**Kick-off: folding spray quadcopter, 30 kg payload**

The provincial plant-protection service is tendering for battery-powered quadcopters that spray orchards and paddy fields which tractors can't reach. Crews of two drive a pick-up from plot to plot. We plan on 300 aircraft a year.

What the service needs:

- 30 kg of spray liquid, and 7.5 minutes of hover at full load on one battery.
- It must take the crews' existing packs: 51.8 V, 30 Ah, 10 kg, case 236 × 96 × 296 mm, with side ribs, a blade plug at the top and a sprung latch. Packs are changed without tools.
- Rotor thrust of at least 1.8 times the take-off weight, for gusts. The structure must bear twice the take-off weight in the air and on landing.
- At most 45 kg with battery and an empty tank, since two people lift it.
- Folded, at most 1,250 mm long, 1,100 mm wide and 1,000 mm high. One person folds it without tools, and it must refuse to start with an arm unlocked.
- At least 8 L/min of spray in total, with a drop size that can be set in flight.
- Outdoor use in its own spray, and a hose-down every evening.
- Spares for the frame and the folding joints must fit left or right. The tender scores the size of the spares list.

The tender's price ceiling leaves us €7,000 of factory cost per aircraft without its battery, and €60,000 for tooling.

We are a small metalworking shop. Our moulding partner keeps plastic walls to about 6 mm and runs no carbon-filled resin, and we have no composite lay-up of our own.

## Design

## What 70 kg asks of four rotors

I allow 40 kg for the aircraft with its pack. With 30 kg of liquid that is 70 kg, or 687 N: 172 N per rotor in hover and 343 N at twice the weight. The pack holds 51.8 × 30 = 1,554 Wh. Using 79 % of it in 7.5 minutes allows 9.8 kW.

Four 1,092 mm rotors sweep 3.75 m². Ideal hover power is 687^1.5 / √(2 × 1.225 × 3.75) = 5.9 kW, so 61 % overall efficiency is enough.

| Choice | Option | Result |
|---|---|---|
| Rotor | 900 mm | 7.2 kW ideal, 11.8 kW drawn: 6.2 minutes, too short |
| | **1,092 mm** | 7.5 minutes |
| Tank | slung under the frame | raises the arms 177 mm; folded height about 1.06 m, too high |
| | **sunk between the rails** | folded height 0.89 m |
| Folding | upright hinges | both arms of a side fold at the same height and want the same space |
| | **hinges leaning 22.5°** | front arms fold up, rear arms down |
| Blade | moulded PA6-GF30 | softens when damp; estimated flutter from 3,600 rpm, inside the working range |
| | laid-up carbon | we have no lay-up |
| | **moulded PPS-GF40** | estimated flutter from about 5,200 rpm, against 3,900 at most |

The closest rotor axes are 1,317 mm apart, which leaves 225 mm between tips.

## Arms that fold past each other

The arms are 50 × 2 mm carbon tubes. At the end of the front root's collar, 343 N × 0.618 m = 212 N m on 3,480 mm³ gives 61 MPa. Aluminium tubes of that size would add about 1 kg.

Two spring pins set a tube's angle in its root. Holes for one side only would make four kinds of spare tube instead of two, so every tube has a pair of holes for either side. The wrong pair would lean the motor by 45°, which shows at once. The holes lie 19 mm from the tube's end in a 75 mm bond. If the bond takes up the moment evenly, 212 × 19 / 75 = 54 N m is left there: 15 MPa, or 46 MPa if a hole triples it.

Since the front hinge leans, thrust tries to fold the arm. The latch carries 343 × 0.732 × sin 22.5° / 0.076 = 1.26 kN on a 10 mm dowel. The hook's face is undercut 3°, so this pull draws it shut. A sprung pin in the handle drops behind a lug on the arm root within 3° of home. A sensor reports "locked" only within 1.6°, and the aircraft won't arm without all four signals.

Disc springs press two friction washers with 4 kN: 2 × 0.25 × 4,000 × 0.008 = 16 N m, against 8.7 N m from the arm's weight. Wet washers still give 13 N m, so an arm stays where the operator leaves it.

## A frame from two lengths of one tube

Rails and cross beams are 25 × 60 × 2.5 mm aluminium box, joined by milled corners. An arm's pitching moment, 170 N m at most, passes through two 10 mm pins 38 mm apart: 4.47 kN on 10 × 2.5 mm of wall, or 179 MPa. Symmetrical holes let a rail serve either side. The corners are turned over for the other side, and have eight threads so that the fork can lean either way.

## Direct drive and a thick, brittle blade

At 2,550 rpm a motor needs about 2,450 W × 0.87 / 267 rad/s = 8.0 N m. It is rated at 8.3 N m and peaks at 17. At 95 rpm/V the peak takes about 170 A of motor current, within the controller's 200 A. The lower 6903 bearing takes the 343 N of thrust, against a static rating of about 2.5 kN.

A blade weighs an estimated 216 g, centred about 0.22 m out. At 3,900 rpm it pulls 0.216 × 408² × 0.22 = 7.9 kN. Its eye is moulded round an aluminium sleeve whose collar leaves 5.75 mm of resin above and below, and the main aerofoil is 5.7 mm thick. Both suit the 6 mm limit.

## Drops set by disc speed

Two spinning discs under the rear motors set the drop size by speed. Throwing liquid off a 42 mm radius takes ṁωr². Fine mist, 1.6 L/min per disc at 20,000 rpm, needs 0.1 N m, which is the motor's rating. So does 6 L/min at 5,400 rpm. Air and seal drag come on top, so these flows must be cut or a stronger nozzle motor chosen. One 12 L/min diaphragm pump hangs on the tank's front slope.

A tube reaching down from the filler traps air once the liquid covers its mouth, so the tank stops at 30 L.

## Leads and hose through a moving joint

Hover draws 190 A and the peak is 585 A. The battery socket is rated at 400 A, and 600 A peak. Copper bars in a sealed box feed four controllers, the front pair through the rails. In each hinge the leads wind onto a grooved saddle, and a loose coil in the tube pays out the slack. The 8 mm spray hoses run through the rails and hinges to the rear arms.

## Legs

The skids are 26 × 1.5 mm tube, tied by two cross tubes. A 2 g landing pushes a foot up with 343 N, 72 mm outside the leg's socket bolt, and with friction of 0.5 outward with 172 N. The rear cross tube then sees (172 × 436 + 343 × 72) / 208 = 479 N.

With an empty tank and no pack, folding both rear arms first carries an estimated 9.2 kg forward by 0.91 m. That moves the centre of gravity by 9.2 × 910 / 30 = 279 mm, from about 12 mm behind the middle to 267 mm ahead of it. Feet on the straight part of the skids alone would bear only out to 239 mm, and the aircraft would tip. The front legs can't move forward, because the rear nozzles swing past close ahead of them. Each rubber foot therefore has a toe, 20 mm wide, which reaches out under the bend of the skid and bears out to 307 mm. Folding both front arms first carries an estimated 8.4 kg back by 0.90 m, which puts the centre of gravity 12 + 8.4 × 900 / 30 = 264 mm behind the middle, so the rear feet need their toes as well.

## What each piece is made from

The tooling budget leaves injection moulds for the blades and small repeated parts only. Large plastic parts use simple tools, and most metal is cut from stock.

| Pieces | Material | Process | Effect on shape |
|---|---|---|---|
| Rails, beams, mid bar | aluminium 6063-T6 | sawn, drilled in jigs | straight holes from outside |
| Corners, forks, arm roots | aluminium 6061-T6 | milled | radii in hollows |
| Latch handles | aluminium 7075-T6 | milled | slot open to one side |
| Motor mounts | aluminium 6061-T6 | extruded, machined | constant section |
| Motor bases, bells, nozzle brackets | aluminium 6061-T6 | turned | round bodies |
| Decks | aluminium 6061-T6 | laser-cut, tapped | flat, 4 mm |
| Blades | PPS-GF40 | moulded round sleeves | root cored from below |
| Arm clips, tees | PA6-GF30 | moulded | draft, thin webs |
| Tank | HDPE | rotomoulded | rounded edges, threaded necks welded on |
| Covers, trays | ASA | vacuum formed | sloping sides |
| Skids | aluminium 6063-T6 | tube bent | 58 mm bend radius |
| Feet | EPDM rubber | moulded | one shape for all four corners |
| Bus box, hub tray, saddles | PA12 | nylon powder printed | no tool |
| Bus bars | copper | laser-cut, tinned | flat |

Motor windings and magnets, controllers, pump, nozzle motors, avionics, battery, carbon tubes and fasteners are bought. Fasteners exposed to spray are stainless.

## Building and servicing it

1. Pin the corners to the beams, screw on the rails, then ream and pin the rail joints.
2. Fit the equipped decks, then the complete arms.
3. Bolt down through deck and beam into the leg sockets, and clamp the cross tubes.
4. Lower in the leak-tested tank, then fit arm clips, trays and covers.
5. Fit the blades after a motor test.
6. Stand a battery in its guides as a gauge while the mid bar is screwed down over its latch.

A blade comes off after the two bolts of its clamp bar. One hinge bolt frees an arm from its fork, but its power and signal leads, and a rear arm's hose, must also be freed.

## Against the brief

- **30 kg payload:** met with water, 30 L. A denser mix must be filled by weight.
- **7.5 minutes:** to be tested; calculated at 79 % of the pack and an assumed 61 % efficiency.
- **Existing packs, no tools:** the 236 × 96 × 296 mm case fits, and a finger latch releases the pack upward. The brief doesn't size the ribs, plug and latch, so these must be measured on a crew's pack.
- **1.8 times thrust:** to be tested; 17 / 8.0 N m suggests 2.1, if the service confirms that its packs can give 585 A.
- **Twice the weight on the structure:** to be tested, on arm tubes with both pairs of pin holes, and on legs whose tees hold the cross tube's 479 N by grip alone. If they slip, the tube must be pinned.
- **45 kg:** met on the estimate of 40 kg.
- **Folded size:** met, about 1,090 × 970 × 890 mm with the blades laid back, against 1,250 × 1,100 × 1,000 mm.
- **Folding by hand, start lock:** met in the layout; the lock is to be tested, and every order of folding is to be tried with and without the pack.
- **8 L/min, adjustable drops:** to be tested; the pump is rated at 12 L/min. Fine mist is limited to 3.2 L/min in total. At 8 L/min the discs reach about 8,000 rpm at most; the service must say if those drops are fine enough.
- **Spray and hose-down:** to be tested.
- **Frame and joint spares fit either side:** met. Rails, beams, corners, forks, latches, arm roots and arm tubes serve both sides. Blades, leg sockets and tee halves also come in two hands, but neither hand is tied to a side: each tee takes both halves, and a blade or socket fits at two diagonally opposite corners. Spare roots and tubes are supplied unbonded, with pins and adhesive, and are joined in the repair. A spare rail or corner has its pin holes reamed in place.
- **€7,000 and €60,000:** not costed; parts and tools must be priced for 300 aircraft a year before release.

These weak spots stay open:

- PPS is brittle, and flutter could start at about 4,400 rpm if it is softer in shear than I assume, so the eye's fatigue must be worked out and the rotor whirled before release.
- The motors hover close to their continuous rating, at 8.0 of 8.3 N m. Unless a hot-day hover shows them cool enough, they need a larger stator.
- Half folded, a rear nozzle clears the ground by only about 14 mm, so crews must fold on firm, level ground. Field use needs taller legs or shorter nozzle stalks.
- With an empty tank and no pack, folding both arms of one end first leaves only about 40 mm before the aircraft tips toward the other end. Front and rear arms are folded in turn, but a crew may forget. The toes must reach further, or the latches enforce the order.

design.py (build123d, millimetres) builds the pieces and their assembly, and ends with product, the parts list, where each made piece names the folder of its shop programs. Its other words: bodies: what moves as one, the first standing still; joins: how the copies of a body hold; joints: a tree, each at 0 in the pose drawn; stops: copies that meet at the end of a range; followers: pushed along until they touch; springs: their two ends; cables: drawn only; order: each copy with the way it comes from, and how far; show: about six seconds of the product at work; limbs: a latch, tab or flap that bends as part of its piece; carries: the load of its use; yearly: how many are made in a year; spec: the ratings, loads, sizes and flows of such a product; drives: what moves each axis; tools: tool points with their payload; balances: it walks, flies, swims or balances; tolerances: datums, sizes and fits that matter, by piece. Part 1 of 5:

FILE: design.py
"""Sanmoo S30Pro: folding spray quadcopter for 30 kg. The nose points to -y;"right" is the +x side."""
import functools
import math
from collections import namedtuple

from build123d import *


X, Y, Z = Vector(1, 0, 0), Vector(0, 1, 0), Vector(0, 0, 1)
SIDES = (1, -1)
PITCH = {3: 0.5, 4: 0.7, 5: 0.8, 6: 1, 8: 1.25, 16: 2}  # ISO metric coarse
CLEAR = {3: 3.4, 4: 4.5, 5: 5.5, 6: 6.6, 8: 9}  # ISO 273 medium
LEAD_IN = 0.5  # chamfer at the mouth of a fit

# ---- Centre frame
ARM_Z = 502  # arm axes and the middle of the rails
BOX_W, BOX_H, BOX_WALL = 25, 60, 2.5  # rails and cross beams
FRAME_X, RAIL_END = 212, 172
BEAM_Y, BEAM_END = 258.5, 143
FRAME_TOP, FRAME_BOTTOM = ARM_Z + BOX_H / 2, ARM_Z - BOX_H / 2
RAIL_X = FRAME_X - BOX_W / 2
TONGUE_T, TONGUE_PLAY, RAIL_TONGUE_END, BEAM_TONGUE_END = 10, 0.3, 126, 94
CORNER_H, CORNER_WALL, CORNER_PAD, CORNER_R = BOX_H - 2 * BOX_WALL - TONGUE_PLAY, 20, 36, 8.5
RAIL_SCREWS, RAIL_VENT_Y = [(y, z) for y in (136, 160) for z in (16, -16)], 16
RAIL_PINS, RAIL_PIN_D, RAIL_PIN_L = [(148, z) for z in (19, -19)], 10, 12  # reamed through rail and tongue together; they carry an arm's pitching moment, 170 N m at most, without the screws' friction
RAIL_PIN_LEAD = 2.2  # ISO 8752 chamfer, at the inner end only: the square end bears on the rail's whole wall
BEAM_BOLTS = (104, 132)
BEAM_PIN_X, BEAM_PIN_D, BEAM_PIN_L, BEAM_PIN_PLAY = sum(BEAM_BOLTS) / 2, 8, 70, 0.4  # pins beam to corner, and pilots the deck above and the leg socket below
BAR_Y, BAR_W, BAR_H, BAR_WALL, BAR_SCREW_X = 139.5, 15, 20, 2, 194.5
DECK_T = 4
RIVET_NUT = {4: (6, 9), 5: (7, 7.5)}  # flush rivet nuts: hole, length as set
EDGING = (0.8, 5, 50)  # guards the leads where they leave a rail: wall, reach, length
DECK_TOP = FRAME_TOP + DECK_T

# ---- Arms. In a hinge x runs out along the arm, y toward the pin and z along the pin.
Arm = namedtuple("Arm", "name side end joint sweep length fold blades spin")
ARMS = [Arm("front right", 1, -1, (243, 245.5), 35, 698, 123, 52, 1), Arm("front left", -1, -1, (243, 245.5), 35, 698, 123, 128, -1),
        Arm("rear right", 1, 1, (238, 244), 41, 646, 129, 126, -1), Arm("rear left", -1, 1, (238, 244), 41, 646, 129, 54, 1)]
HINGE_LEAN = 22.5  # front arms fold upward, rear arms downward
TUBE_D, TUBE_WALL, TUBE_START, TUBE_PAST = 50, 2, 5, 52
PIN_AT, PIN_D, KNUCKLE_R, KNUCKLE_H, EAR_R = (-34, 38), 10, 11, 34, 10
BUSH_D, BUSH_L, BUSH_PROUD = 12, 15, 0.6  # each bush stands proud of the knuckle and centres a friction washer
# Two nested disc springs press the ears on the friction washers with 4 kN: 16 N m at a friction of 0.25 (13 when wet), against 8.7 from the arm's weight.
FRICTION_D, FRICTION_T, SHIM_T, DISC_SPRING_T, DISC_SPRING_CONE, NUT_WASHER_T = 20, 1, 1, 1.25, 0.15, 1.6
FORK_L, FORK_W, HINGE_H, HINGE_R = 45, 54, 58, 12
FORK_BORE, FORK_SPIGOT, FORK_PILOT, FORK_BOLT_R, FORK_SINK = 30, 35, 2.5, 22.5, 11
LINER_WALL, LINER_PROUD = 2, 3  # a rubber sleeve lines the corner's cable way and stands proud of its inner edge; its flange is shut in under the fork
CORNER_WAY, CORNER_RECESS = CORNER_WALL + 8, FORK_PILOT + 0.5 + LINER_WALL
HEAD_L, COLLAR_D, COLLAR_END, ROOT_BORE, TUBE_PIN_X = 44, 57, 80, 34, 24
WAY_R = 4  # rounds the mouths of both bores
# As the arm folds, leads and hose wind onto a grooved nylon saddle in the fork and leave it in line with the tube: their centres bend at 24.5 to 32 mm.
SADDLE_AT, SADDLE_R, SADDLE_RIM, SADDLE_GROOVE_R, SADDLE_END = (-27, 35.5), 21.5, 26, 10, 50
SADDLE_SLOT, SADDLE_SEAT_X, SADDLE_PLAY, SADDLE_SCREW_Y, SADDLE_FOOT = 20, -23, 0.4, 23.5, 4
SPRING_PIN_D, TUBE_PIN_L, FORK_PIN_L, FORK_PIN_ANGLE = 4, 8, 10, 22.5
EAR_GAP = KNUCKLE_H + 2 * FRICTION_T + 0.06  # the hinge bolt draws the ears onto the friction washers
CATCH_AT, CATCH_D, CATCH_LUG_R, CATCH_LUG_X = (-17, -38), 10, 8.5, -34
LATCH_AT, LUG_R, LUG_H, LUG_END_Y, DOWEL_D, LATCH_H, DOWEL_PRESS = (22, -38), 7, 12, -37, 6, 32, 0.03
LATCH_LIFT, SPRING_X, SPRING_D, SPRING_WIRE, SPRING_SEATS, SPRING_FREE = 15, 58, 10, 1.1, (-27, -49.5), 28
BUTT_EDGE, BUTT_RELIEF = 10, 1.5  # beyond its edge the butting face falls away, so that it never binds at the pin
# The hook's face is undercut, so that the pull of the catch draws it shut, against its heel on the arm root; its play lets it swing in with the butting faces closed.
HOOK_UNDERCUT, HOOK_PLAY, HOOK_TIP_Y, THROAT_Y, HEEL_Y = 3, 0.12, -33, -47.5, -HINGE_H / 2
HOOK_RELIEF = (7, 3.5)  # takes the corner off the fork where the hooks swing past
SENSOR_X, SENSOR_D, SENSOR_L, SENSOR_SUNK, MAGNET_SIZE = -29, 6, 27, 1.5, (6, 3)  # the sensor in the fork sees a magnet in the handle once that is within 1.6 degrees of home
SENSOR_LEAD_D, SENSOR_LEAD_AT, SENSOR_SLOT, SENSOR_SLOT_X = 3, 24, 5, SENSOR_X - 1  # its lead slides down a slot that opens into the cable way, so its plug passes no hole
SAFETY_AT, SAFETY_THREAD, SAFETY_PIN, SAFETY_LIFT = (40, -41.6), 8, 4, 5  # a sprung plunger drops behind the root's lug once the handle is within 3 degrees of home, and keeps it from being pressed
# The handle from its throat round to its ramp: x, y and the corner's radius
LATCH_OUTLINE = [(-7, THROAT_Y, 5.2), (1.5, HEEL_Y, 1), (8, HEEL_Y, 1), (22, -31.3, 6), (45.5, -35.7, 3), (52, -43.2, 6), (78, -43.2, 1), (108, -53, 1), (120, -58, 1),
                 (118, -62, 1), (104, -58, 6), (60, -55, 6), (10, -57, 6), (-35, -57, 3), (-40, -50, 1), (-25, HOOK_TIP_Y, 1)]
LATCH_TIP_H, LATCH_TAPER = 14, (46, 96)
CLIP_Y, CLIP_RISE, CLIP_AT, CLIP_BORE, CLIP_OUTER, CLIP_W = 108, 1, (63.7, 52.6), 66.6, 82.6, 16
CLIP_BAND, CLIP_WEB, CLIP_JAWS, CLIP_STRUTS = 2.5, 4, (84, 298), ((-22, 268), (22, 225))  # where the jaws end, and where each strut leaves the base and meets the ring
CLIP_LIP, CLIP_LIP_D, CLIP_ROOT, CLIP_FLEX = (34.6, 77.5), 9, 170, 8  # the collar lifts the lip 5 mm on its way in, which strains the jaw 1 %
CLIP_BASE, CLIP_SCREW_Y, CLIP_FOOT_W, CLIP_TAPER = (4.5, 36, 56), 13, 10, (28, 40)  # between these heights the ring narrows, to pass the head of the arm root

# ---- Drives. x runs out along the arm from the rotor axis, z up from the tube axis.
MOUNT_X, MOUNT_D, MOUNT_W, MOUNT_UNDER, MOUNT_TOP = (-58, 52), 57, 78, 27, 33
EAR_X, EAR_W, EAR_BOTTOM, SLIT, CLAMP_SCREWS, CLAMP_Z = (-44, 40), 22, -42, 2, (-33, 31), -35
MOUNT_SEAT_D, MOUNT_SEAT_Z, STALK_WAY = 40, 29.5, 16
MOUNT_BORE, MOUNT_PIN_X, MOUNT_PIN_L = TUBE_D + 0.1, 34, 10  # the pin sets the rotor's axis on the tube, and the motor covers it
CAP_SCREW_X, TUBE_SLOT, SLOT_LINER = 46.5, (55, 27), 1.5
BASE_SCREWS = [(x, y) for x in (22, -22) for y in (33.5, -33.5)]
ESC_SCREWS = [(-51, y) for y in (33.5, -33.5)]
NOZZLE_SCREWS = [(x, y) for x in (18, -18) for y in (6, -6)]
ESC_X, ESC_W, ESC_Z, ESC_FIN, ESC_LEADS_X = (-205, -62), 58, (29, 62), 6, -112
STRAP_X, STRAP_W, STRAP_T, STRAP_TOP, STRAP_SCREW_Y = -158, 22, 1.5, 20, 34
BEARING_BORE, BEARING_D, BEARING_W, BEARING_Z = 17, 30, 7, (35, 59)  # ISO 15 size 6903
STATOR_D, STATOR_BORE, STATOR_Z, STATOR_SLOTS, MAGNETS = 111, 44, (47, 62), 36, 42
MOTOR_D, RING_Z, RING_BORE, BELL_TOP, BELL_UNDER, VENTS, VENT_W, VENT_TOP = 120, (42, 66), 116, 78, 73.5, 18, 13, 72
BASE_D, BASE_TOP, PHASE_SLOT = 92, 41, (-30, 16)
SHAFT_PILOT, HUB_SCREW_AT, HUB_TOP, HUB_W, HUB_SEAT = 12, (6.5, 12.5), 91, 38, 87.5
BOSS_W, BOSS_R, BOSS_TOP = 26, 6.5, 101  # stops the blades when they fold
HUB_SIDE_HOLE = (6, 83)  # size and height
PIVOT_R, PIVOT_D, EYE_D, EYE_T, WASHER_D, WASHER_T, BAR_T, BAR_END = 35, 8, 40, 17, 38, 1, 7, 34
BLADE_BUSH_D, BLADE_BUSH_SEAT, WAVE_GAP = 14, 1.5, 1.5  # the bolt clamps the bush between hub and bar; a wave spring 0.3 thick sets the blade's friction
EYE_FLAT = EYE_D / 2 - 0.2  # the gate's pad
EYE_FACE_D, EYE_RIM = 33, 15  # the eye's faces run out into the root by a flat cone
SLEEVE_D, SLEEVE_COLLAR = 18, (36, 5.5)  # the solid eye is moulded round a sleeve, whose collar spreads the pull of the bush and halves the wall
# The root is cored from below, between two side walls and three ribs; its skin thickens outward until the pockets run out.
ROOT_SKIN, ROOT_SKIN_SLOPE, ROOT_RING_D, ROOT_POCKET_R, ROOT_CORE_Z = 3.8, 1.3, 38.4, (3, 1.8), -16
ROOT_CORE = [(0, 14.8), (104, 20.5), (104, -48), (32, -16), (0, -16)]
ROOT_RIB, ROOT_RIBS = 3.2, [(8.5, 0), (0, -2.5), (-7.5, -5.5)]  # each rib's y at the pivot, and its angle
BLADE_Z = HUB_TOP + WASHER_T + EYE_T / 2
CLAMP_BAR_Z = HUB_TOP + 2 * WASHER_T + EYE_T + WAVE_GAP
BLADE_FOLD, BLADE_STOW, STOW_SLANT = 98, 88, 14
# Blade of the 43 x 14 inch rotor: station from the pivot, leading edge, trailing edge, pitch angle, thickness, camber; at the root also the height of its edges and its drop.
# The root leaves the eye at its full width and runs out into the aerofoil, which is thickest well forward, so that it stays clear of flutter.
Row = namedtuple("Row", "x lead trail pitch thick camber land drop", defaults=(1, 0))
BLADE_ROWS = [Row(0, 19.7, -19.7, 0, 15.6, 0, 14.8), Row(20, 20, -20, 0, 15.2, 0, 14, 1), Row(40, 20.4, -24, 3, 12.6, 0, 10, 1.8), Row(64, 23, -36, 8, 8.8, 0.5, 5, 1),
              Row(100, 28, -55, 12, 5.7, 2, 1.2), Row(142, 30, -58, 13, 5.7, 3), Row(212, 28, -51, 12, 5.7, 3), Row(292, 25, -43, 10, 5.6, 2.5), Row(372, 21, -34, 8, 4.5, 2),
              Row(437, 16, -27, 7, 3.3, 1.5), Row(482, 10, -21, 6.5, 2.5, 1), Row(511, -2, -15, 6, 1.7, 0.3)]
BLADE_DRAFT, BLADE_STEPS = 1.5, [0, 0.06, 0.16, 0.31, 0.5, 0.7, 0.87, 1]
BLADE_CONE, BLADE_CONE_END = 1.5, 142  # the inner sections rise from the eye along the sum of lift and centrifugal pull, which frees the root of bending

# ---- Nozzles, on the axes of the rear drives
STALK_D, STALK_WALL, STALK_Z = 25, 1.5, (-164, -48)
NOZZLE_SPLIT, NOZZLE_THREAD, NOZZLE_FLOOR, NOZZLE_UNDER = -170, (36, 1.5), -210, -214
NOZZLE_MOTOR, NOZZLE_MOTOR_TOP, NOZZLE_SHAFT, NOZZLE_MOTOR_SCREWS = (28, 28), -181.5, 5, [(-3.5, 7.2), (-3.5, -7.2)]
FEED_R, FITTING_X, FITTING_H, NOZZLE_LEAD_X, LEAD_SEAL_D, PEDESTAL_EDGE, STALK_SCREW_Z = 15.25, 4, 20, -7, 6, -0.5, -157
DISC_TOP, DISC_D, DISC_BOTTOM, DISC_T, DISC_RIBS, DISC_SEAT = -221, 84, -232, 2.5, 24, -229

# ---- Landing gear. A skid lies in a leaning plane: x along the aircraft, y up the leg.
LEG_D, LEG_WALL, LEG_BEND, SKID_X, SKID_Z, SPLAY = 26, 1.5, 58, 262, 28, 10
SOCKET_AT, SOCKET_AF, SOCKET_R, SOCKET_Z, SOCKET_BOLT_Z, SOCKET_FLANGE, LEG_PAST = (190, BEAM_Y), 44, 8.5, (415, 460), 436, 20, 18
SOCKET_STEP = -16  # beyond it the top is lowered, to clear the latch
KNEE, HEEL, ARCH_FOOT, ARCH_TOP = (312, 124), (280, 0), (155, 0), (66, 87)
FOOT_Y, FOOT_D, FOOT_ROOT, FOOT_L, FOOT_RIB = 222, 2 * SKID_Z, 42, 36, 8
FOOT_TOE = (88, 20)  # reach and width of the toe under the skid's bend, on which the aircraft stands when both arms of one end are folded first
BRACE_D, BRACE_Z = 18, {"Front": 203, "Rear": 228}
BRACE_STOP = 20  # from the leg's axis to the shoulder in a tee
TEE_WALL, TEE_L, TEE_BRANCH, TEE_GAP, TEE_WEB, TEE_SCREWS = 3, 60, 72, 0.5, 4, [(27, 18), (21, -18)]

# ---- Tank. Each facet is given by a point and two directions, on the right side.
TANK_WALL, TANK_R, TANK_TOP, TANK_BOTTOM, TANK_FRONT, TANK_REAR = 3.5, 9, 649, 228, -212, 127
TANK_UPPER = [((0, 0, FRAME_TOP), X, Y), ((0, 0, TANK_TOP), X, Y), ((FRAME_X, 0, 540), Y, (-2, 0, 70)), ((210, 0, 610), Y, (-38, 0, 39)),
              ((0, TANK_REAR, 540), X, (0, -2, 70)), ((0, 125, 616), X, (0, -28, 33)), ((0, TANK_FRONT, 540), X, (0, 1, 40)),
              ((0, -211, 580), X, (0, 58, 47)), ((0, -153, 627), X, (0, 98, 22)), ((124, TANK_FRONT, 540), (88, 72, 0), (-1, 1, 40)),
              ((124, -211, 580), (86, 71, 8), (0, 58, 47)), ((FRAME_X, 108, 540), (-19, 19, 0), (-1, -1, 50))]
TANK_LOWER = [((0, 0, 575), X, Y), ((0, 0, TANK_BOTTOM), X, Y), ((182, 0, FRAME_TOP), Y, (-13, 0, -177)), ((169, 0, 355), Y, (-14, 0, -55)),
              ((155, 0, 300), Y, (-40, 0, -72)), ((0, -208, FRAME_TOP), X, (0, 2, -200)), ((0, 123, FRAME_TOP), X, (0, -2, -200)),
              ((0, -206, 326), X, (0, 128, -98)), ((0, 121, 324), X, (0, -77, -96)), ((114, -208, FRAME_TOP), (68, 58, 0), (-3, 3, -200)),
              ((182, 76, FRAME_TOP), (-56, 47, 0), (-3, -3, -200))]
CHANNEL_W, CHANNEL_FLOOR, CHANNEL_TOP, CHANNEL_LEAN = 106, -184, 522, 0.02
CHANNEL_MARKS = [(x, z) for x in (30, -30) for z in (380, 335)]
RECESS_Y, RECESS_Z, RECESS_CORNER, RECESS_R = (-95, 39), (378, 448), 16, 6
SCOOP_TOP, SCOOP_DEPTH, SCOOP_BEVEL = 412, 7, 55  # the four lower corners step in under a bevel
FILLER_AT, FILLER_TILT, FILLER_BOSS, FILLER_HOLE = (141, -42, 668), 17, 130, 104
FILLER_THREAD, FILLER_NECK_H, FILLER_CAP_D, FILLER_CAP_H = (120, 3), 26, 140, 24
# A tube reaches down from the filler. Once the liquid covers its mouth the air above is trapped, since the vent only lets air in: the tank takes 30 L and no more.
FILL_TUBE_Z, FILL_TUBE_WALL, FILL_TUBE_WAY = (-139, 8), 2.5, 105  # the tank's own hole clears the tube
VENT_AT, VENT_BOSS, OUTLET_AT = (-78, -16, 661), 82, (-76, -40, TANK_BOTTOM)
PORT_THREAD, PORT_HOLE, PORT_NECK_H, PORT_CAP_D, PORT_CAP_DEPTH, GASKET_T, GASKET_SET = (60, 2), 48, 20, 72, 17, 2, 1.6
VENT_FLOOR, OUTLET_FLOOR, ELBOW_Y, FLOAT_Y = 5, 7, -10, 13
FOAM_T, FOAM_SET, BEAD = 3, 2, (1.2, 0.6)  # a sponge ring seals the filler and a narrow bead each small port, at 4 N m
FLUTE_D, FLUTE_DEPTH, FLUTE_PITCH, FLUTE_BAND = 8, 1.5, 12, 5
LUG_SIZE, LUG_X = (30, 20, 20), 70  # two bosses screwed to the front beam place the tank; its rear lugs slide under the mid bar, 5 mm either way
TANK_BOSS_T, TANK_BOSS_Z, TANK_BOSS_Y = 10, 520, TANK_LOWER[5][0][1]
BEAM_INSIDE = BEAM_Y - BOX_W / 2
TANK_SPACER_L = BEAM_INSIDE + TANK_BOSS_Y - TANK_BOSS_T
PUMP_X, PUMP_DOWN = 90, 62  # down the sloping floor
PAD_SIZE, PAD_SCREWS = (76, 92, 8), [(x, y) for x in (26, -26) for y in (38, -38)]
PUMP_AXIS, PUMP_FOOT, PUMP_PORTS_X = 32, 3, -83

# ---- Battery bay
BATTERY_X, BATTERY_Y, BATTERY_Z = 118, (148, 244), (292, 588)
GUIDE_Y, GUIDE_L, GUIDE_T, GUIDE_H, GUIDE_GROOVE, GUIDE_SCREW = 188, 112, 16, 56, (24, 8), 48.5
GUIDE_X = BATTERY_X + 0.5 + GUIDE_T / 2
GUIDE_LEAD, GUIDE_FLARE, BATTERY_LEAD = 3.5, 5, 5  # lead-ins at 30 degrees on the guide's top and groove, and the chamfer under the battery
CATCH_W, CATCH_REACH, CATCH_TRAVEL = 40, 7, 7.5  # the battery's own latch clicks in under the mid bar
PLUG_Y, PLUG_TOP, PLUG_SCREW_X, SOCKET_SIZE, SOCKET_FOOT = 259.5, 564, 49, (84, 24), 4
TAB_X, TAB_Y, TAB_W, TAB_T, SOCKET_BACK = 21, 285, 26, 3, PLUG_Y + SOCKET_SIZE[1] / 2
BUS_T, BUS_X, BUS_W, BUS_LUG, BUS_SCREW, CLINCH_SHANK = 3, 62, 28, (54, 7), (42, 8), 6.4
BUS = {"plus": (1, 308, 552), "minus": (-1, 338, 545)}  # side of its stem, y, underside
BUS_FEEDS = {"plus": (15, 2), "minus": (8, -8)}  # x of the terminals for the hub board and for the power module
BOX_X, BOX_Y, BOX_TOP, BOX_FLOOR, BOX_SIDE, BOX_END = 86, (273, 361), 564, 2.5, 9, 4  # the sealed box round the bus bars
GLAND_Y, GLAND_FOOT, GLAND_T, LID_T, SEAL_T = (294, 352), 544, 4, 2, 2
LID_SCREWS = [(x, y) for x in (80.5, 0, -80.5) for y in (BOX_Y[0] + 4, BOX_Y[1] - 4)]
BLOCK_SCREWS, CABLE_CLAMP_AT, WINDOW_R = [(90.5, 283), (-90.5, 283), (0, 365.5)], (140.5, 274.5), 6

# ---- Covers
COVER_T, COVER_R, COVER_DRAFT, CREASE_Z, SEAM, HOOD_ARCH = 2.5, 7, 3, 508, 0.5, 160
Cover = namedtuple("Cover", "plan shoulder hood hood_w notch tray tray_lean floor posts hangers deck windows")
NOSE = Cover([(92, -425), (162, -388), (212, -312), (212, -180), (172, -180), (128, -216)], 562.5,
             [(-418, 560), (-292, 618), (-226, 609), (-221, 540)], (90, 114), (-318, 545),
             [(92, -425), (162, -388), (208, -318), (172, -290)], 17, 464.5, [(136, -366), (173, -240)], [(112, -372), (150, -314)],
             [(85, -405), (150, -372), (180, -322), (160, -290), (181, -250), (181, -228), (120, -218), (94, -218), (88, -224)], [((112, -233), (44, 18))])
TAIL = Cover([(92, 405), (160, 372), (212, 315), (212, 215), (142, 215), (138, 246)], 555.5,
             [(398, 553), (338, 586), (256, 588), (251, 533)], (84, 104), (322, 541),
             [(92, 405), (160, 372), (207, 320), (172, 290)], 20, 439.5, [(186, 316), (108, 372)], [(70, 367), (142, 312)],
             [(85, 392), (150, 362), (198, 318), (160, 288), (160, 246), (136, 246), (136, 229), (121, 229), (121, 246)], [((112, 320), (40, 56)), ((34, 376), (40, 18))])
PLUG_NOTCH, CAMERA_SIZE, CAMERA_Y, CAMERA_SCREWS = (116, 276), (118, 40, 40), -423, [(40, -392), (-40, -392)]
PLUG_NOTCH_L, CAMERA_WINDOW = 50, (-440, -396)
DRAIN_AT, DRAIN_D = (110, 330), 8  # rain and rinsing water run out of the tail tray's floor
SKIRT_X, SKIRT_Z = 172, DECK_TOP + 0.5  # between the hinges the nose cover comes down to the deck
ANTENNA_AT, ANTENNA_D, ANTENNA_H = (170, -292), 40, 45

# ---- Avionics on the nose deck: place, size
MODULES = {"Flight controller": ((0, -324), (72, 52, 18)), "RTK receiver": ((-95, -332), (52, 42, 16)), "Power module": ((-117, -290), (44, 28, 16)),
           "Radio": ((95, -332), (52, 42, 16)), "Remote receiver": ((0, -378), (56, 34, 14))}
STUB_AT, STUB_SIZE, STUB_THREAD, CAMERA_LEAD_AT, CAMERA_LEAD_HOLE = (88, -370), (10, 50), (6, 0.75), (-66, -380), 10  # the radio antennas hang under the deck, inside the plastic tray
TAIL_STUB_AT = (100, 356)  # each radio has a second antenna in the tail tray, since tank and frame screen the nose's from behind
DAMPED, DAMPER_SIZE, DAMPER_THREAD, DAMPER_Y = "Flight controller", (8, 10), 4.5, 16  # it floats on four gel dampers, at 23 Hz
RIB_X, RIB_T, RIB_FOOT, RIB_NECK, RIB_TIP, RIB_R = 52, 8, (12, 57), 21, (124, 15), 8.5  # two ribs prop the nose deck on the front beam: reach from the beam, and depth
RIB_TOP_SCREWS, RIB_FOOT_SCREWS, BEAM_FRONT = (30, 72, 114), (12, 50), -BEAM_Y - BOX_W / 2
METER_Y, METER_SCREW_X, METER_Z = -234, 26, 488
HUB_Y, HUB_SIZE, HUB_R, HUB_T, HUB_LIFT = -259.5, (150, 64), 3, 1.6, 9.5
POT_GAP, POT_WALL, POT_FLOOR, POT_RIM, POT_FILL, POT_EARS = 0.5, 2, 3, 16, 14, [(x, y) for x in (83, -83) for y in (14, -14)]  # the tray that the board is potted in; heights over the deck
PLUG_H = 16
HUB_SCREWS, HUB_HOLE = [(x, y) for x in (42, -42) for y in (27, -27)], 3.2
HUB_PIGTAILS, PIGTAIL_LEADS, PIGTAIL_PITCH, PIGTAIL_HOLE = {"supply": (56, 27), "pump": (25.5, 27)}, {"supply": 2, "pump": 3}, 5.4, 1.6
HUB_PLUGS = {"flow": (2, 25), "level": (-12, 25), "esc 0": (69, -11), "esc 2": (69, 3), "esc 1": (-69, -11), "esc 3": (-69, 3),
             "lock 0": (66, -25), "lock 2": (54, -25), "lock 1": (-66, -25), "lock 3": (-54, -25),
             "camera": (-19, -25), "controller": (-4, -25), "throttle": (12, -24), "radio": (28, -25)}


# ======================================================================== Features that many pieces share

Bore = namedtuple("Bore", "at along d depth kind blind", defaults=("drill", False))  # kind: drill, ream, tap, flat, sunk, or mouth for a lead-in alone


def tap_drill(d):
    return round(d - PITCH[d], 1)


def drilled_depth(b):
    """A blind thread is drilled three pitches deeper."""
    return b.depth + 3 * PITCH[b.d] if b.kind == "tap" and b.blind else b.depth


def drill(bores):
    """Cuts holes into the part that is being built; blind ones end in the drill's point."""
    tools = []
    for b in bores:
        r, deep = (tap_drill(b.d) if b.kind == "tap" else b.d) / 2, drilled_depth(b)
        start = [(r + LEAD_IN, 0)] + [(r, LEAD_IN)] * (b.depth > LEAD_IN) if b.kind in ("ream", "sunk", "mouth") else [(b.d / 2, 0)]
        end = [(r, b.depth)] * (deep > b.depth) + [(r, deep)] * (deep > b.depth) + [(0, deep + 0.6 * r * (b.blind and b.kind != "flat"))]
        section = Face(Wire.make_polygon([(x, 0, z) for x, z in [(0, 0), *start, (b.d / 2, b.depth), *end]]))
        tools.append(Plane(b.at, z_dir=b.along).location * Solid.revolve(section, 360, Axis.Z))
    if tools:
        add(tools, mode=Mode.SUBTRACT)


def mouth(at, along, d):
    return Bore(at, along, d, LEAD_IN, "mouth")


def far_mouths(bores):
    """Lead-ins where reamed holes come out."""
    return [mouth(Vector(b.at) + b.along * b.depth, -b.along, b.d) for b in bores if b.kind == "ream"]


def outline(points, plane=Plane.XY, radius=0):
    """A sketch of a polygon, with its corners rounded."""
    clockwise = sum(a[0] * b[1] - a[1] * b[0] for a, b in zip(points, [*points[1:], points[0]])) < 0
    with BuildSketch(plane) as sketch:
        Polygon(*(points[::-1] if clockwise else points), align=None)
        if radius:
            fillet(sketch.vertices(), radius)
    return sketch.sketch


def turn(profile, mode=Mode.ADD):
    """Revolves a half section (radius, z) about z."""
    revolve(outline(profile, Plane.XZ), Axis.Z, mode=mode)


def both_sides(points):
    return [*points, *((-x, y) for x, y in reversed(points))]


def polar(r, angle):
    return r * math.cos(math.radians(angle)), r * math.sin(math.radians(angle))


def block(xs, ys, zs, mode=Mode.ADD):
    with Locations((min(xs), min(ys), min(zs))):
        Box(abs(xs[1] - xs[0]), abs(ys[1] - ys[0]), abs(zs[1] - zs[0]), align=Align.MIN, mode=mode)


def rod(at, along, d, length, mode=Mode.ADD):
    add(Solid.make_cylinder(d / 2, length, Plane(at, z_dir=along)), mode=mode)


def blend(builder, radius):
    """Rounds the edges that the last feature made, always in the same order."""
    fillet(sorted(builder.edges(Select.NEW), key=lambda edge: [round(c, 1) for c in edge @ 0.5]), radius)


def across(size):
    return -size / 2, size / 2


def faceted(facets, radius, inset=0.0):
    """A convex body between facets (a point and two directions, mirrored in x) with all edges rounded; inset gives the room inside a wall."""
    points = [Vector(p) for p, _, _ in facets]
    middle = Vector(0, *(sum(tuple(p)[k] for p in points) / len(points) for k in (1, 2)))
    with BuildPart() as core:
        with Locations(middle):
            Box(1200, 1200, 1200)
        for point, (_, a, b) in zip(points, facets):
            normal = Vector(a).cross(Vector(b)).normalized()
            normal *= math.copysign(1, normal.dot(point - middle))
            for s in SIDES[:1 + (abs(normal.X) > 1e-9)]:
                on = point - normal * radius
                split(bisect_by=Plane((s * on.X, on.Y, on.Z), z_dir=(s * normal.X, normal.Y, normal.Z)), keep=Keep.BOTTOM)
        offset(amount=radius - inset, kind=Kind.ARC)
    return core.part


# ======================================================================== Centre frame

RAIL_HOLES = [*(Bore((BOX_W / 2, s * y, z), -X, CLEAR[5], BOX_WALL) for s in SIDES for y, z in RAIL_SCREWS),
              *(Bore((BOX_W / 2, s * y, z), -X, RAIL_PIN_D, BOX_WALL) for s in SIDES for y, z in RAIL_PINS),
              *(Bore((BOX_W / 2, s * CLIP_Y + t * CLIP_SCREW_Y, CLIP_RISE), -X, RIVET_NUT[4][0], BOX_WALL, "sunk") for s in SIDES for t in SIDES),
              *(Bore((BOX_W / 2, s * RAIL_VENT_Y, 0), -X, CLEAR[4], BOX_WALL) for s in SIDES),
              *(Bore((BAR_SCREW_X - RAIL_X, s * BAR_Y, BOX_H / 2), -Z, RIVET_NUT[5][0], BOX_WALL, "sunk") for s in SIDES)]
BEAM_HOLES = [*(Bore((s * x, 0, BOX_H / 2), -Z, CLEAR[6], BOX_H) for s in SIDES for x in BEAM_BOLTS),
              *(Bore((s * BEAM_PIN_X, 0, BOX_H / 2), -Z, BEAM_PIN_D + 0.1, BOX_H) for s in SIDES),
              *(Bore((s * LUG_X, t * BOX_W / 2, TANK_BOSS_Z - ARM_Z), Y * -t, d, BOX_WALL) for s in SIDES for t, d in ((1, CLEAR[4]), (-1, 9))),
              *(Bore((s * RIB_X, t * BOX_W / 2, BOX_H / 2 - down), Y * -t, d, BOX_WALL) for s in SIDES for down in RIB_FOOT_SCREWS for t, d in ((-1, CLEAR[4]), (1, 9))),
              *(Bore((s * PLUG_SCREW_X, PLUG_Y - BEAM_Y, BOX_H / 2), -Z, CLEAR[4], BOX_WALL) for s in SIDES)]
MID_BAR_HOLES = [Bore((s * x, 0, z), way, d, BAR_WALL) for s in SIDES for x in (BAR_SCREW_X, GUIDE_X) for z, way, d in ((0, Z, CLEAR[5]), (BAR_H, -Z, 9))]


def box_tube(plane, w, h, wall, half):
    with BuildSketch(plane) as section:
        RectangleRounded(w, h, wall)
        Rectangle(w - 2 * wall, h - 2 * wall, mode=Mode.SUBTRACT)
    extrude(section.sketch, half, both=True)


def make_side_rail():
    with BuildPart() as rail:
        box_tube(Plane.XZ, BOX_W, BOX_H, BOX_WALL, RAIL_END)
        drill(RAIL_HOLES)
    return rail.part


def make_cross_beam():
    with BuildPart() as beam:
        box_tube(Plane.YZ, BOX_W, BOX_H, BOX_WALL, BEAM_END)
        drill(BEAM_HOLES)
    return beam.part


def make_mid_bar():
    with BuildPart() as bar:
        box_tube(Plane((0, 0, BAR_H / 2), Y, X), BAR_W, BAR_H, BAR_WALL, FRAME_X - 4)
        drill(MID_BAR_HOLES)
    return bar.part


def corner_pad(arm):
    """The slanted face of a corner, on which the hinge fork sits; a corner is drawn as if it were at +x, +y."""
    out = Vector(*polar(1, arm.sweep))
    return Plane(Vector(*arm.joint) - out * FORK_L, x_dir=Z.cross(out), z_dir=out)


def corner_holes(arm):
    """Eight threads and two pin holes take the fork leaning either way."""
    pad, angles = corner_pad(arm), [HINGE_LEAN + 45 * k for k in range(8)]
    fork = [Bore(pad.from_local_coords(polar(FORK_BOLT_R, a)), -pad.z_dir, 6, 13, "tap", True) for a in angles]
    pins = [Bore(pad.from_local_coords(polar(FORK_BOLT_R, 180 + FORK_PIN_ANGLE + s * HINGE_LEAN)), -pad.z_dir, SPRING_PIN_D + 0.1, FORK_PIN_L / 2, "drill", True) for s in SIDES]
    rail = [Bore((FRAME_X - BOX_WALL, y, z), -X, 5, TONGUE_T, "tap") for y, z in RAIL_SCREWS] + [Bore((FRAME_X - BOX_WALL, y, z), -X, RAIL_PIN_D, TONGUE_T) for y, z in RAIL_PINS]
    beam = [Bore((x, BEAM_Y, CORNER_H / 2), -Z, CLEAR[6], CORNER_H) for x in BEAM_BOLTS] + [Bore((BEAM_PIN_X, BEAM_Y, CORNER_H / 2), -Z, BEAM_PIN_D, CORNER_H)]
    return fork, pins, rail, beam


def make_corner(arm):
    pad = corner_pad(arm)
    x_out, half = FRAME_X - BOX_WALL, (BOX_W - 2 * BOX_WALL - TONGUE_PLAY) / 2
    inner = pad.origin - pad.z_dir * CORNER_WALL
    at_y = lambda p, y: (p.X + pad.x_dir.X * (y - p.Y) / pad.x_dir.Y, y)
    at_x = lambda p, x: (x, p.Y + pad.x_dir.Y * (x - p.X) / pad.x_dir.X)
    edge = pad.origin - pad.x_dir * CORNER_PAD
    hollows = [(x_out, RAIL_END + 5), at_y(inner, BEAM_Y - half), at_x(inner, x_out - TONGUE_T)]
    with BuildPart() as corner:
        with BuildSketch() as plan:
            Polygon((x_out, RAIL_TONGUE_END), hollows[0], (edge.X, edge.Y), at_y(pad.origin, BEAM_Y + half), (BEAM_TONGUE_END, BEAM_Y + half),
                    (BEAM_TONGUE_END, BEAM_Y - half), hollows[1], hollows[2], (x_out - TONGUE_T, RAIL_TONGUE_END), align=None)
            outside = [v for v in plan.vertices() if all(math.dist((v.X, v.Y), h) > 0.1 for h in hollows)]
            chamfer(outside, 1)
            fillet([v for v in plan.vertices() if any(math.dist((v.X, v.Y), h) < 0.1 for h in hollows)], CORNER_R)
        extrude(amount=CORNER_H / 2, both=True)
        rod(pad.origin, -pad.z_dir, FORK_BORE, CORNER_WAY, Mode.SUBTRACT)
        rod(pad.origin, -pad.z_dir, FORK_SPIGOT, CORNER_RECESS, Mode.SUBTRACT)
        drill([mouth(pad.origin, -pad.z_dir, FORK_SPIGOT)])
        drill(sum(corner_holes(arm), []))
    return corner.part


def make_front_corner():
    return make_corner(ARMS[0])


def make_rear_corner():
    return make_corner(ARMS[2])


def module_ears(name):
    return (DAMPER_Y, -DAMPER_Y) if name == DAMPED else (0,)


def module_base(name):
    return DECK_TOP + DAMPER_SIZE[1] * (name == DAMPED)


def module_screws(name):
    (x, y), (w, _, _) = MODULES[name]
    return [(x + s * (w / 2 + 5), y + ear) for s in SIDES for ear in module_ears(name)]


def deck_holes(cover):
    """Laser-cut clearance holes as (x, y, size), and threads as bores."""
    end = math.copysign(1, cover.plan[0][1])
    plain = [(s * x, end * BEAM_Y, CLEAR[6]) for s in SIDES for x in BEAM_BOLTS] + [(s * BEAM_PIN_X, end * BEAM_Y, BEAM_PIN_D + BEAM_PIN_PLAY) for s in SIDES]
    tapped = [(x, y, 4) for x, y in both_sides(cover.posts + cover.hangers)]
    if cover is NOSE:
        plain += [(s * METER_SCREW_X, METER_Y, CLEAR[4]) for s in SIDES] + [(x, y, CLEAR[6]) for x, y in both_sides([STUB_AT])] + [(*CAMERA_LEAD_AT, CAMERA_LEAD_HOLE)]
        plain += [(s * RIB_X, BEAM_FRONT - reach, CLEAR[4]) for s in SIDES for reach in RIB_TOP_SCREWS]
        tapped += [(x, y, 3) for name in MODULES for x, y in module_screws(name)] + [(x, HUB_Y + y, 3) for x, y in POT_EARS]
    else:
        plain += [(s * GUIDE_X, GUIDE_Y + GUIDE_SCREW, CLEAR[5]) for s in SIDES] + [(x, y, CLEAR[6]) for x, y in both_sides([TAIL_STUB_AT])]
        tapped += [(s * PLUG_SCREW_X, PLUG_Y, 4) for s in SIDES] + [(x, y, 4) for x, y in BLOCK_SCREWS + both_sides([CABLE_CLAMP_AT])]
    return plain, [Bore((x, y, DECK_T), -Z, d, DECK_T, "tap") for x, y, d in tapped]


def deck_blank(cover):
    with BuildSketch() as plan:
        add(outline(both_sides(cover.deck), radius=3))
        for at, size in cover.windows:
            with Locations(*both_sides([at])):
                RectangleRounded(*size, WINDOW_R, mode=Mode.SUBTRACT)
        for x, y, d in deck_holes(cover)[0]:
            with Locations((x, y)):
                Circle(d / 2, mode=Mode.SUBTRACT)
    return plan.sketch


def make_deck(cover):
    with BuildPart() as deck:
        extrude(deck_blank(cover), DECK_T, Z)
        drill(deck_holes(cover)[1])
    return deck.part


def make_nose_deck():
    return make_deck(NOSE)


def make_tail_deck():
    return make_deck(TAIL)


RIB_HOLES = [*(Bore((-reach, 0, RIB_T / 2), -Y, 4, 9.5, "tap", True) for reach in RIB_TOP_SCREWS),
             Bore((0, -RIB_FOOT_SCREWS[0], RIB_T / 2), -X, 4, 11, "tap", True), Bore((0, -RIB_FOOT_SCREWS[1], RIB_T / 2), -X, 4, RIB_FOOT[0], "tap")]


def make_deck_rib():
    """Its origin is where deck and beam meet; x points aft and y up. The neck passes over the rim of the tray."""
    throat = (-RIB_FOOT[0], -RIB_NECK)
    with BuildPart() as rib:
        with BuildSketch() as side:
            Polygon((0, 0), (-RIB_TIP[0], 0), (-RIB_TIP[0], -RIB_TIP[1]), throat, (-RIB_FOOT[0], -RIB_FOOT[1]), (0, -RIB_FOOT[1]), align=None)
            fillet(side.vertices().sort_by_distance(throat)[0], RIB_R)
        extrude(amount=RIB_T)
        drill(RIB_HOLES)
    return rib.part


# ======================================================================== Arm hinge and latch

FORK_BOLTS = [polar(FORK_BOLT_R, 45 + 90 * k) for k in range(4)]
FORK_FACE_HOLES = [*(Bore((0, y, z), -X, CLEAR[6], FORK_L) for y, z in FORK_BOLTS), *(Bore((0, y, z), -X, 11, FORK_SINK, "flat", True) for y, z in FORK_BOLTS)]
FORK_PIN_AT, SENSOR_FACE = polar(FORK_BOLT_R, FORK_PIN_ANGLE), CATCH_AT[1] - CATCH_LUG_R
FORK_BACK_HOLES = [Bore((-FORK_L, *FORK_PIN_AT), X, SPRING_PIN_D, 0.6 * FORK_PIN_L, "drill", True)]
FORK_SENSOR_HOLE = Bore((SENSOR_X, SENSOR_FACE, 0), Y, SENSOR_D, SENSOR_SUNK + SENSOR_L, "flat", True)
SADDLE_THREAD = Bore((SADDLE_SEAT_X, SADDLE_SCREW_Y, 0), -X, 4, 7.5, "tap", True)
FORK_PIN_HOLES = [Bore((*PIN_AT, KNUCKLE_H / 2), -Z, BUSH_D, KNUCKLE_H, "ream"), Bore((*CATCH_AT, LUG_H / 2), -Z, CATCH_D - DOWEL_PRESS, LUG_H, "ream")]
ROOT_PIN_HOLES = [Bore((*PIN_AT, HINGE_H / 2), -Z, PIN_D, HINGE_H, "ream"), Bore((*LATCH_AT, LUG_H / 2), -Z, DOWEL_D - DOWEL_PRESS, LUG_H, "ream")]
TUBE_PIN_HOLES = [Bore((TUBE_PIN_X, 0, s * HINGE_H / 2), Z * -s, SPRING_PIN_D, (HINGE_H - TUBE_D) / 2 + 0.5) for s in SIDES]
ROOT_MOUTH = mouth((COLLAR_END, 0, 0), -X, TUBE_D + 0.1)
ROOT_SPRING_SEAT = Bore((SPRING_X, -HINGE_H / 2, 0), Y, SPRING_D + 0.5, HINGE_H / 2 + SPRING_SEATS[0], "flat", True)
LATCH_PIVOT = Bore((*LATCH_AT, LATCH_H / 2), -Z, DOWEL_D + 0.05, LATCH_H, "ream")
LATCH_SPRING_SEAT = Bore((SPRING_X, -41, 0), -Y, SPRING_D + 0.5, -41 - SPRING_SEATS[1], "flat", True)
LATCH_SLOT, LATCH_SLOT_END, LATCH_SLOT_FLOOR = LUG_H + 0.4, 50, -51.5
LATCH_MAGNET = Bore((SENSOR_X, LATCH_SLOT_FLOOR, 0), -Y, MAGNET_SIZE[0] + 0.1, MAGNET_SIZE[1] + 0.2, "flat", True)
SAFETY_HOLES = [Bore((*SAFETY_AT, s * LATCH_H / 2), Z * -s, SAFETY_THREAD, (LATCH_H - LATCH_SLOT) / 2, "tap") for s in SIDES]  # the plunger goes into whichever cheek is uppermost


def lug(centre, radius, before, after):
    """Plan of a lug: a round end between two runs of corners, which each begin on the side of the piece."""
    way, centre = math.copysign(1, before[0][1]), Vector(*centre)
    touch = []
    for corner, hand in ((before[-1], -way), (after[-1], way)):
        to_corner = Vector(*corner) - centre
        touch.append(centre + to_corner.normalized().rotate(Axis.Z, hand * math.degrees(math.acos(radius / to_corner.length))) * radius)
    with BuildSketch() as plan:
        with BuildLine():
            Polyline(touch[0], *before[::-1], Vector(*before[0]) - Y * way * 3.8, Vector(*after[0]) - Y * way * 3.8, *after, touch[1])
            ThreePointArc(touch[1], centre + (touch[0] + touch[1] - 2 * centre).normalized() * radius, touch[0])
        make_face()
    return plan.sketch


def bell_mouth(bore, way):
    """Rounds the mouth of a cable way that runs from x = 0 toward way."""
    r, side = bore / 2, Plane(Vector(), x_dir=X * way, z_dir=Z * way)
    with BuildSketch(side) as section:
        Rectangle(WAY_R, r + WAY_R, align=Align.MIN)
        with Locations((WAY_R, r + WAY_R)):
            Circle(WAY_R, mode=Mode.SUBTRACT)
    revolve(section.sketch, Axis.X, mode=Mode.SUBTRACT)


def make_hinge_fork():
    with BuildPart() as fork:
        with BuildSketch(Plane.YZ):
            RectangleRounded(FORK_W, HINGE_H, HINGE_R)
        extrude(amount=-FORK_L)
        extrude(outline([(0, -FORK_W / 2), (0, HOOK_RELIEF[1] - FORK_W / 2), (-HOOK_RELIEF[0], -FORK_W / 2)]), HINGE_H, both=True, mode=Mode.SUBTRACT)
        extrude(lug(PIN_AT, KNUCKLE_R, [(-FORK_L, FORK_W / 2)], [(0, FORK_W / 2)]), KNUCKLE_H / 2, both=True)
        extrude(lug(CATCH_AT, CATCH_LUG_R, [(-FORK_L, -FORK_W / 2), (CATCH_LUG_X, SENSOR_FACE)], [(0, -FORK_W / 2)]), LUG_H / 2, both=True)
        rod((-FORK_L, 0, 0), -X, FORK_SPIGOT - 0.1, FORK_PILOT)
        chamfer(fork.faces().sort_by(Axis.X)[0].edges(), LEAD_IN)
        split(bisect_by=Plane((0, BUTT_EDGE, 0), z_dir=polar(1, BUTT_RELIEF)), keep=Keep.BOTTOM)
        rod((0, 0, 0), -X, FORK_BORE, FORK_L + FORK_PILOT, Mode.SUBTRACT)
        bell_mouth(FORK_BORE, -1)
        block((SADDLE_SEAT_X, 0), (0, HINGE_H), across(SADDLE_SLOT), Mode.SUBTRACT)
        block((-FORK_L - FORK_PILOT, SENSOR_SLOT_X), (SENSOR_FACE, 0), across(SENSOR_SLOT), Mode.SUBTRACT)
        drill([*FORK_FACE_HOLES, SADDLE_THREAD, *FORK_BACK_HOLES, *FORK_PIN_HOLES, *far_mouths(FORK_PIN_HOLES)])
        drill([FORK_SENSOR_HOLE])
    return fork.part


def make_cable_saddle():
    with BuildPart() as saddle:
        with BuildSketch(Plane((*SADDLE_AT, 0), X, -Y)) as section:
            Rectangle(SADDLE_RIM, SADDLE_SLOT - SADDLE_PLAY, align=(Align.MIN, Align.CENTER))
            with Locations((SADDLE_R + SADDLE_GROOVE_R, 0)):
                Circle(SADDLE_GROOVE_R, mode=Mode.SUBTRACT)
            fillet(section.vertices().group_by(Axis.X)[-1], 0.6)
        revolve(axis=Axis((*SADDLE_AT, 0), Z))
        split(bisect_by=Plane.YZ.offset(SADDLE_SEAT_X))
        split(bisect_by=Plane((*SADDLE_AT, 0), z_dir=polar(1, SADDLE_END - 90)))
        seat_at = Vector(SADDLE_THREAD.at)
        drill([Bore(seat_at, X, CLEAR[4], SADDLE_FOOT), Bore(seat_at + X * SADDLE_FOOT, X, 7.6, SADDLE_RIM, "flat")])
    return saddle.part


def make_arm_root():
    side, ear_under = HINGE_H / 2, PIN_AT[1] - EAR_R
    with BuildPart() as root:
        with BuildSketch(Plane.YZ) as head:
            Rectangle(HINGE_H, HINGE_H)
            fillet(head.vertices().group_by(Axis.X)[0], HINGE_R)
        extrude(amount=HEAD_L)
        with BuildSketch():
            with BuildLine():
                top = Vector(*PIN_AT) + Vector(*polar(EAR_R, 76))
                Polyline(top, (HEAD_L, side), (HEAD_L, ear_under), (PIN_AT[0], ear_under))
                ThreePointArc((PIN_AT[0], ear_under), (PIN_AT[0] - EAR_R, PIN_AT[1]), top)
            make_face()
        extrude(amount=side, both=True)
        block((PIN_AT[0] - 2 * EAR_R, 0), (0, 2 * HINGE_H), across(EAR_GAP), Mode.SUBTRACT)
        extrude(lug(LATCH_AT, LUG_R, [(0, -side)], [(HEAD_L, -side), (HEAD_L, LUG_END_Y)]), LUG_H / 2, both=True)
        rod((HEAD_L, 0, 0), X, COLLAR_D, COLLAR_END - HEAD_L)
        rod((TUBE_START, 0, 0), X, ROOT_MOUTH.d, COLLAR_END, Mode.SUBTRACT)
        rod((0, 0, 0), X, ROOT_BORE, TUBE_START, Mode.SUBTRACT)
        bell_mouth(ROOT_BORE, 1)
        drill([*ROOT_PIN_HOLES, *TUBE_PIN_HOLES, ROOT_MOUTH, ROOT_SPRING_SEAT])
    return root.part


def hook_face(y):
    """The point at y of the face that bears on the catch dowel."""
    x0, y0, _ = Vector(*CATCH_AT) - Vector(*polar(CATCH_D / 2 + HOOK_PLAY, -HOOK_UNDERCUT))
    return x0 + (y - y0) * math.tan(math.radians(HOOK_UNDERCUT)), y


def make_latch_handle():
    """A press handle: with the safety pin drawn, its two hooks ride over the catch dowel as the arm opens, and hold it until the long end is pushed to the tube."""
    corners = [*LATCH_OUTLINE, (*hook_face(HOOK_TIP_Y), 1), (*hook_face(THROAT_Y), 5.2)]
    with BuildPart() as handle:
        with BuildSketch() as plan:
            add(outline([(x, y) for x, y, _ in corners]))
            for x, y, radius in corners:
                fillet(plan.vertices().sort_by_distance((x, y))[0], radius)
        extrude(amount=LATCH_H / 2, both=True)
        wide, narrow = LATCH_H / 2 + 1, LATCH_TIP_H / 2
        edge = [(-50, wide), (LATCH_TAPER[0], wide), (LATCH_TAPER[1], narrow), (130, narrow)]
        extrude(outline([*edge, *((x, -z) for x, z in reversed(edge))], Plane.XZ), 80, both=True, mode=Mode.INTERSECT)
        with BuildSketch(Plane.XZ.offset(-LATCH_SLOT_FLOOR)):
            with Locations((LATCH_SLOT_END - 60, 0)):
                RectangleRounded(120, LATCH_SLOT, 5.2)
        extrude(amount=-30, mode=Mode.SUBTRACT)
        drill([LATCH_PIVOT, *far_mouths([LATCH_PIVOT]), LATCH_SPRING_SEAT, LATCH_MAGNET, *SAFETY_HOLES])
    return handle.part

def make_latch_spring():
    with BuildPart() as spring:
        turn(tube_section(SPRING_D - 2 * SPRING_WIRE, SPRING_D, 0, SPRING_SEATS[0] - SPRING_SEATS[1]))
    return spring.part


def tube_section(bore, outside, z0, z1):
    return [(bore / 2, z0), (outside / 2, z0), (outside / 2, z1), (bore / 2, z1)]


CLIP_HOLES = [Bore((CLIP_BASE[0], s * CLIP_SCREW_Y, 0), -X, CLEAR[4], CLIP_BASE[0]) for s in SIDES]


def on_clip(r, angle):
    """The point (x, z) at a radius and angle from the middle of a clip's jaws."""
    return tuple(a + b for a, b in zip(CLIP_AT, polar(r, angle)))


def make_arm_clip():
    """The jaws are two bands joined by a web; the long one springs over the arm's collar, which its narrow lip then holds against the back of the bore."""
    (cx, cz), inner, outer, half, web = CLIP_AT, CLIP_BORE / 2, CLIP_OUTER / 2, CLIP_W / 2, CLIP_WEB / 2
    side = [(inner, 0), (inner + 0.15, half), (inner + CLIP_BAND - 0.1, half), (inner + CLIP_BAND, web), (outer - CLIP_BAND, web), (outer - CLIP_BAND + 0.1, half), (outer - 0.15, half), (outer, 0)]
    section = [(cx + r, y) for r, y in [*side, *((r, -y) for r, y in side[-2:0:-1])]]
    with BuildPart() as clip:
        revolve(outline(section, Plane.XY.offset(cz)), Axis((cx, 0, cz), Y))
        extrude(outline(both_sides([(CLIP_FOOT_W / 2, 0), (CLIP_FOOT_W / 2, CLIP_TAPER[0]), (half + 0.5, CLIP_TAPER[1]), (half + 0.5, 2 * cz)]), Plane.YZ), 2 * cx, X, mode=Mode.INTERSECT)
        mouth_plan = [CLIP_AT, on_clip(outer + 5, CLIP_JAWS[1]), on_clip(2 * outer, 330), on_clip(2 * outer, 40), on_clip(outer + 5, CLIP_JAWS[0])]
        extrude(outline(mouth_plan, Plane.XZ), half + 0.1, both=True, taper=-1, mode=Mode.SUBTRACT)
        with BuildSketch(Plane.XZ) as lip:
            with Locations(on_clip(*CLIP_LIP)):
                Circle(CLIP_LIP_D / 2)
            add(outline([on_clip(*CLIP_LIP), on_clip(CLIP_LIP[0] + 4, CLIP_LIP[1]), on_clip(outer - 1, CLIP_JAWS[0] + 3), on_clip(inner + 1, CLIP_JAWS[0] + 3)]))
        extrude(amount=web, both=True)
        t, w, h = CLIP_BASE
        extrude(outline([(0, -h / 2), (t, -h / 2), (t, h / 2), (0, h / 2)], Plane.XZ), w / 2, both=True, taper=0.6)
        for foot, angle in CLIP_STRUTS:
            start, end = Vector(t / 2, foot), Vector(*on_clip(outer - 0.5, angle))
            aside = Z.cross((end - start).normalized()) * web
            extrude(outline([tuple(p)[:2] for p in (start - aside, end - aside, end + aside, start + aside)], Plane.XZ), CLIP_FOOT_W / 2 - 0.2, both=True, taper=1.5)
        (low, first), (high, last) = CLIP_STRUTS
        extrude(outline([(t / 2, low), *(on_clip(outer - 0.5, a) for a in (first, (first + last) / 2, last)), (t / 2, high)], Plane.XZ), web, both=True)
        drill(CLIP_HOLES)
    return clip.part


# ======================================================================== Motor mount, motor and rotor

MOUNT_TOP_HOLES = [Bore((x, y, MOUNT_TOP), -Z, CLEAR[4], MOUNT_TOP - MOUNT_UNDER) for x, y in BASE_SCREWS + ESC_SCREWS] + [Bore((MOUNT_PIN_X, 0, MOUNT_TOP), -Z, SPRING_PIN_D, MOUNT_TOP - TUBE_D / 2 + 1)]
MOUNT_BOTTOM_HOLES = [Bore((0, 0, EAR_BOTTOM), Z, STALK_WAY, -EAR_BOTTOM, "flat"), *(Bore((x, y, EAR_BOTTOM), Z, 4, 9, "tap", True) for x, y in NOZZLE_SCREWS)]
MOUNT_CLAMP_HOLES = [b for x in CLAMP_SCREWS for b in (Bore((x, EAR_W / 2, CLAMP_Z), -Y, CLEAR[5], EAR_W / 2), Bore((x, -EAR_W / 2, CLAMP_Z), Y, 5, EAR_W / 2, "tap"))]
MOUNT_CAP_HOLES = [Bore((CAP_SCREW_X, s * MOUNT_D / 2, 0), Y * -s, 3, (MOUNT_D - TUBE_D) / 2, "tap") for s in SIDES]
EAR_ROOT = -MOUNT_D / 2 - 0.5


def mount_section(bore=MOUNT_BORE):
    """The extruded section: a ring with the clamp ears below and the motor's platform above."""
    with BuildSketch() as section:
        Circle(MOUNT_D / 2)
        Polygon(*both_sides([(20, 14), (20, MOUNT_UNDER), (MOUNT_W / 2, MOUNT_UNDER), (MOUNT_W / 2, MOUNT_TOP)]), align=None)
        with Locations((0, EAR_BOTTOM)):
            Rectangle(EAR_W, 20, align=(Align.CENTER, Align.MIN))
        fillet([v for v in section.vertices() if abs(v.X) > 1], 1.5)
        Circle(bore / 2, mode=Mode.SUBTRACT)
    return section.sketch


def make_motor_mount():
    with BuildPart() as mount:
        extrude(Plane.YZ.offset(MOUNT_X[0]) * mount_section(), MOUNT_X[1] - MOUNT_X[0], X)
        block(MOUNT_X, across(SLIT), (EAR_BOTTOM, 0), Mode.SUBTRACT)
        for end, ear in zip(MOUNT_X, EAR_X):
            block((end, ear), across(2 * EAR_W), (EAR_BOTTOM, EAR_ROOT), Mode.SUBTRACT)
        rod((0, 0, MOUNT_SEAT_Z), Z, MOUNT_SEAT_D, 10, Mode.SUBTRACT)
        drill([mouth((0, 0, MOUNT_TOP), -Z, MOUNT_SEAT_D), mouth((MOUNT_X[0], 0, 0), X, MOUNT_BORE), *MOUNT_TOP_HOLES, *MOUNT_BOTTOM_HOLES, *MOUNT_CLAMP_HOLES, *MOUNT_CAP_HOLES])
    return mount.part


def make_esc_strap():
    r, t, half = TUBE_D / 2, STRAP_T, MOUNT_W / 2 + 1
    with BuildPart() as strap:
        with BuildSketch(Plane.YZ) as section:
            with BuildLine():
                FilletPolyline((half, STRAP_TOP), (r, STRAP_TOP), (r, 0), radius=2 * t)
                ThreePointArc((r, 0), (0, -r), (-r, 0))
                FilletPolyline((-r, 0), (-r, STRAP_TOP), (-half, STRAP_TOP), radius=2 * t)
                Line((-half, STRAP_TOP), (-half, STRAP_TOP - t))
                FilletPolyline((-half, STRAP_TOP - t), (-r - t, STRAP_TOP - t), (-r - t, 0), radius=t)
                ThreePointArc((-r - t, 0), (0, -r - t), (r + t, 0))
                FilletPolyline((r + t, 0), (r + t, STRAP_TOP - t), (half, STRAP_TOP - t), radius=t)
                Line((half, STRAP_TOP - t), (half, STRAP_TOP))
            make_face()
        extrude(amount=STRAP_W / 2, both=True)
        drill([Bore((0, s * STRAP_SCREW_Y, STRAP_TOP), -Z, CLEAR[4], t) for s in SIDES])
    return strap.part


END_CAP_DOME = [(23.5, 3), (22, 9), (16, 14), (0, 16)]
END_CAP_ROOM = [(0, 13.5), (15, 11.6), (19.7, 7.6), (20.3, 3), (20.6, -12)]
END_CAP_RIB, END_CAP_RIBS = [(7, 14), (7, 17), (17, 15.8), (24, 10.5), (27, 2.5), (22, 2.5), (21, 8.5), (15.5, 13)], 4
END_CAP_HOLES = [Bore((s * (TUBE_D / 2 - TUBE_WALL), 0, CAP_SCREW_X - MOUNT_X[1]), X * -s, 3.2, 3) for s in SIDES]


def make_end_cap(holes=END_CAP_HOLES):
    """z points out of the tube."""
    with BuildPart() as cap:
        with BuildSketch(Plane.XZ):
            with BuildLine():
                Polyline(END_CAP_ROOM[3], END_CAP_ROOM[4], (22.75, -12), (22.87, 0), (MOUNT_D / 2, 0), (MOUNT_D / 2 - 0.2, 3), END_CAP_DOME[0])
                Spline(*END_CAP_DOME, tangents=((-0.1, 1), (-1, 0)))
                Line(END_CAP_DOME[-1], END_CAP_ROOM[0])
                Spline(*END_CAP_ROOM[:4], tangents=((1, 0), (0.05, -1)))
            make_face()
        revolve(axis=Axis.Z)
        extrude(outline([(-9, -24), (-7, EAR_BOTTOM), (7, EAR_BOTTOM), (9, -24)], radius=2), 2.9, Z, taper=2)  # guards the clamp ears
        fin = extrude(outline([(0, -1.3), (30, -1.3), (30, 1.3), (0, 1.3)]), 18, Z, taper=1, mode=Mode.PRIVATE)
        rib = fin & extrude(outline(END_CAP_RIB, Plane.XZ), 2, both=True, mode=Mode.PRIVATE)
        with PolarLocations(0, END_CAP_RIBS, 45):
            add(rib)
        drill(holes)
    return cap.part


LOWER_SEAT, UPPER_SEAT = BEARING_Z[0] + BEARING_W, BEARING_Z[1]
BEARING_TOP = UPPER_SEAT + BEARING_W
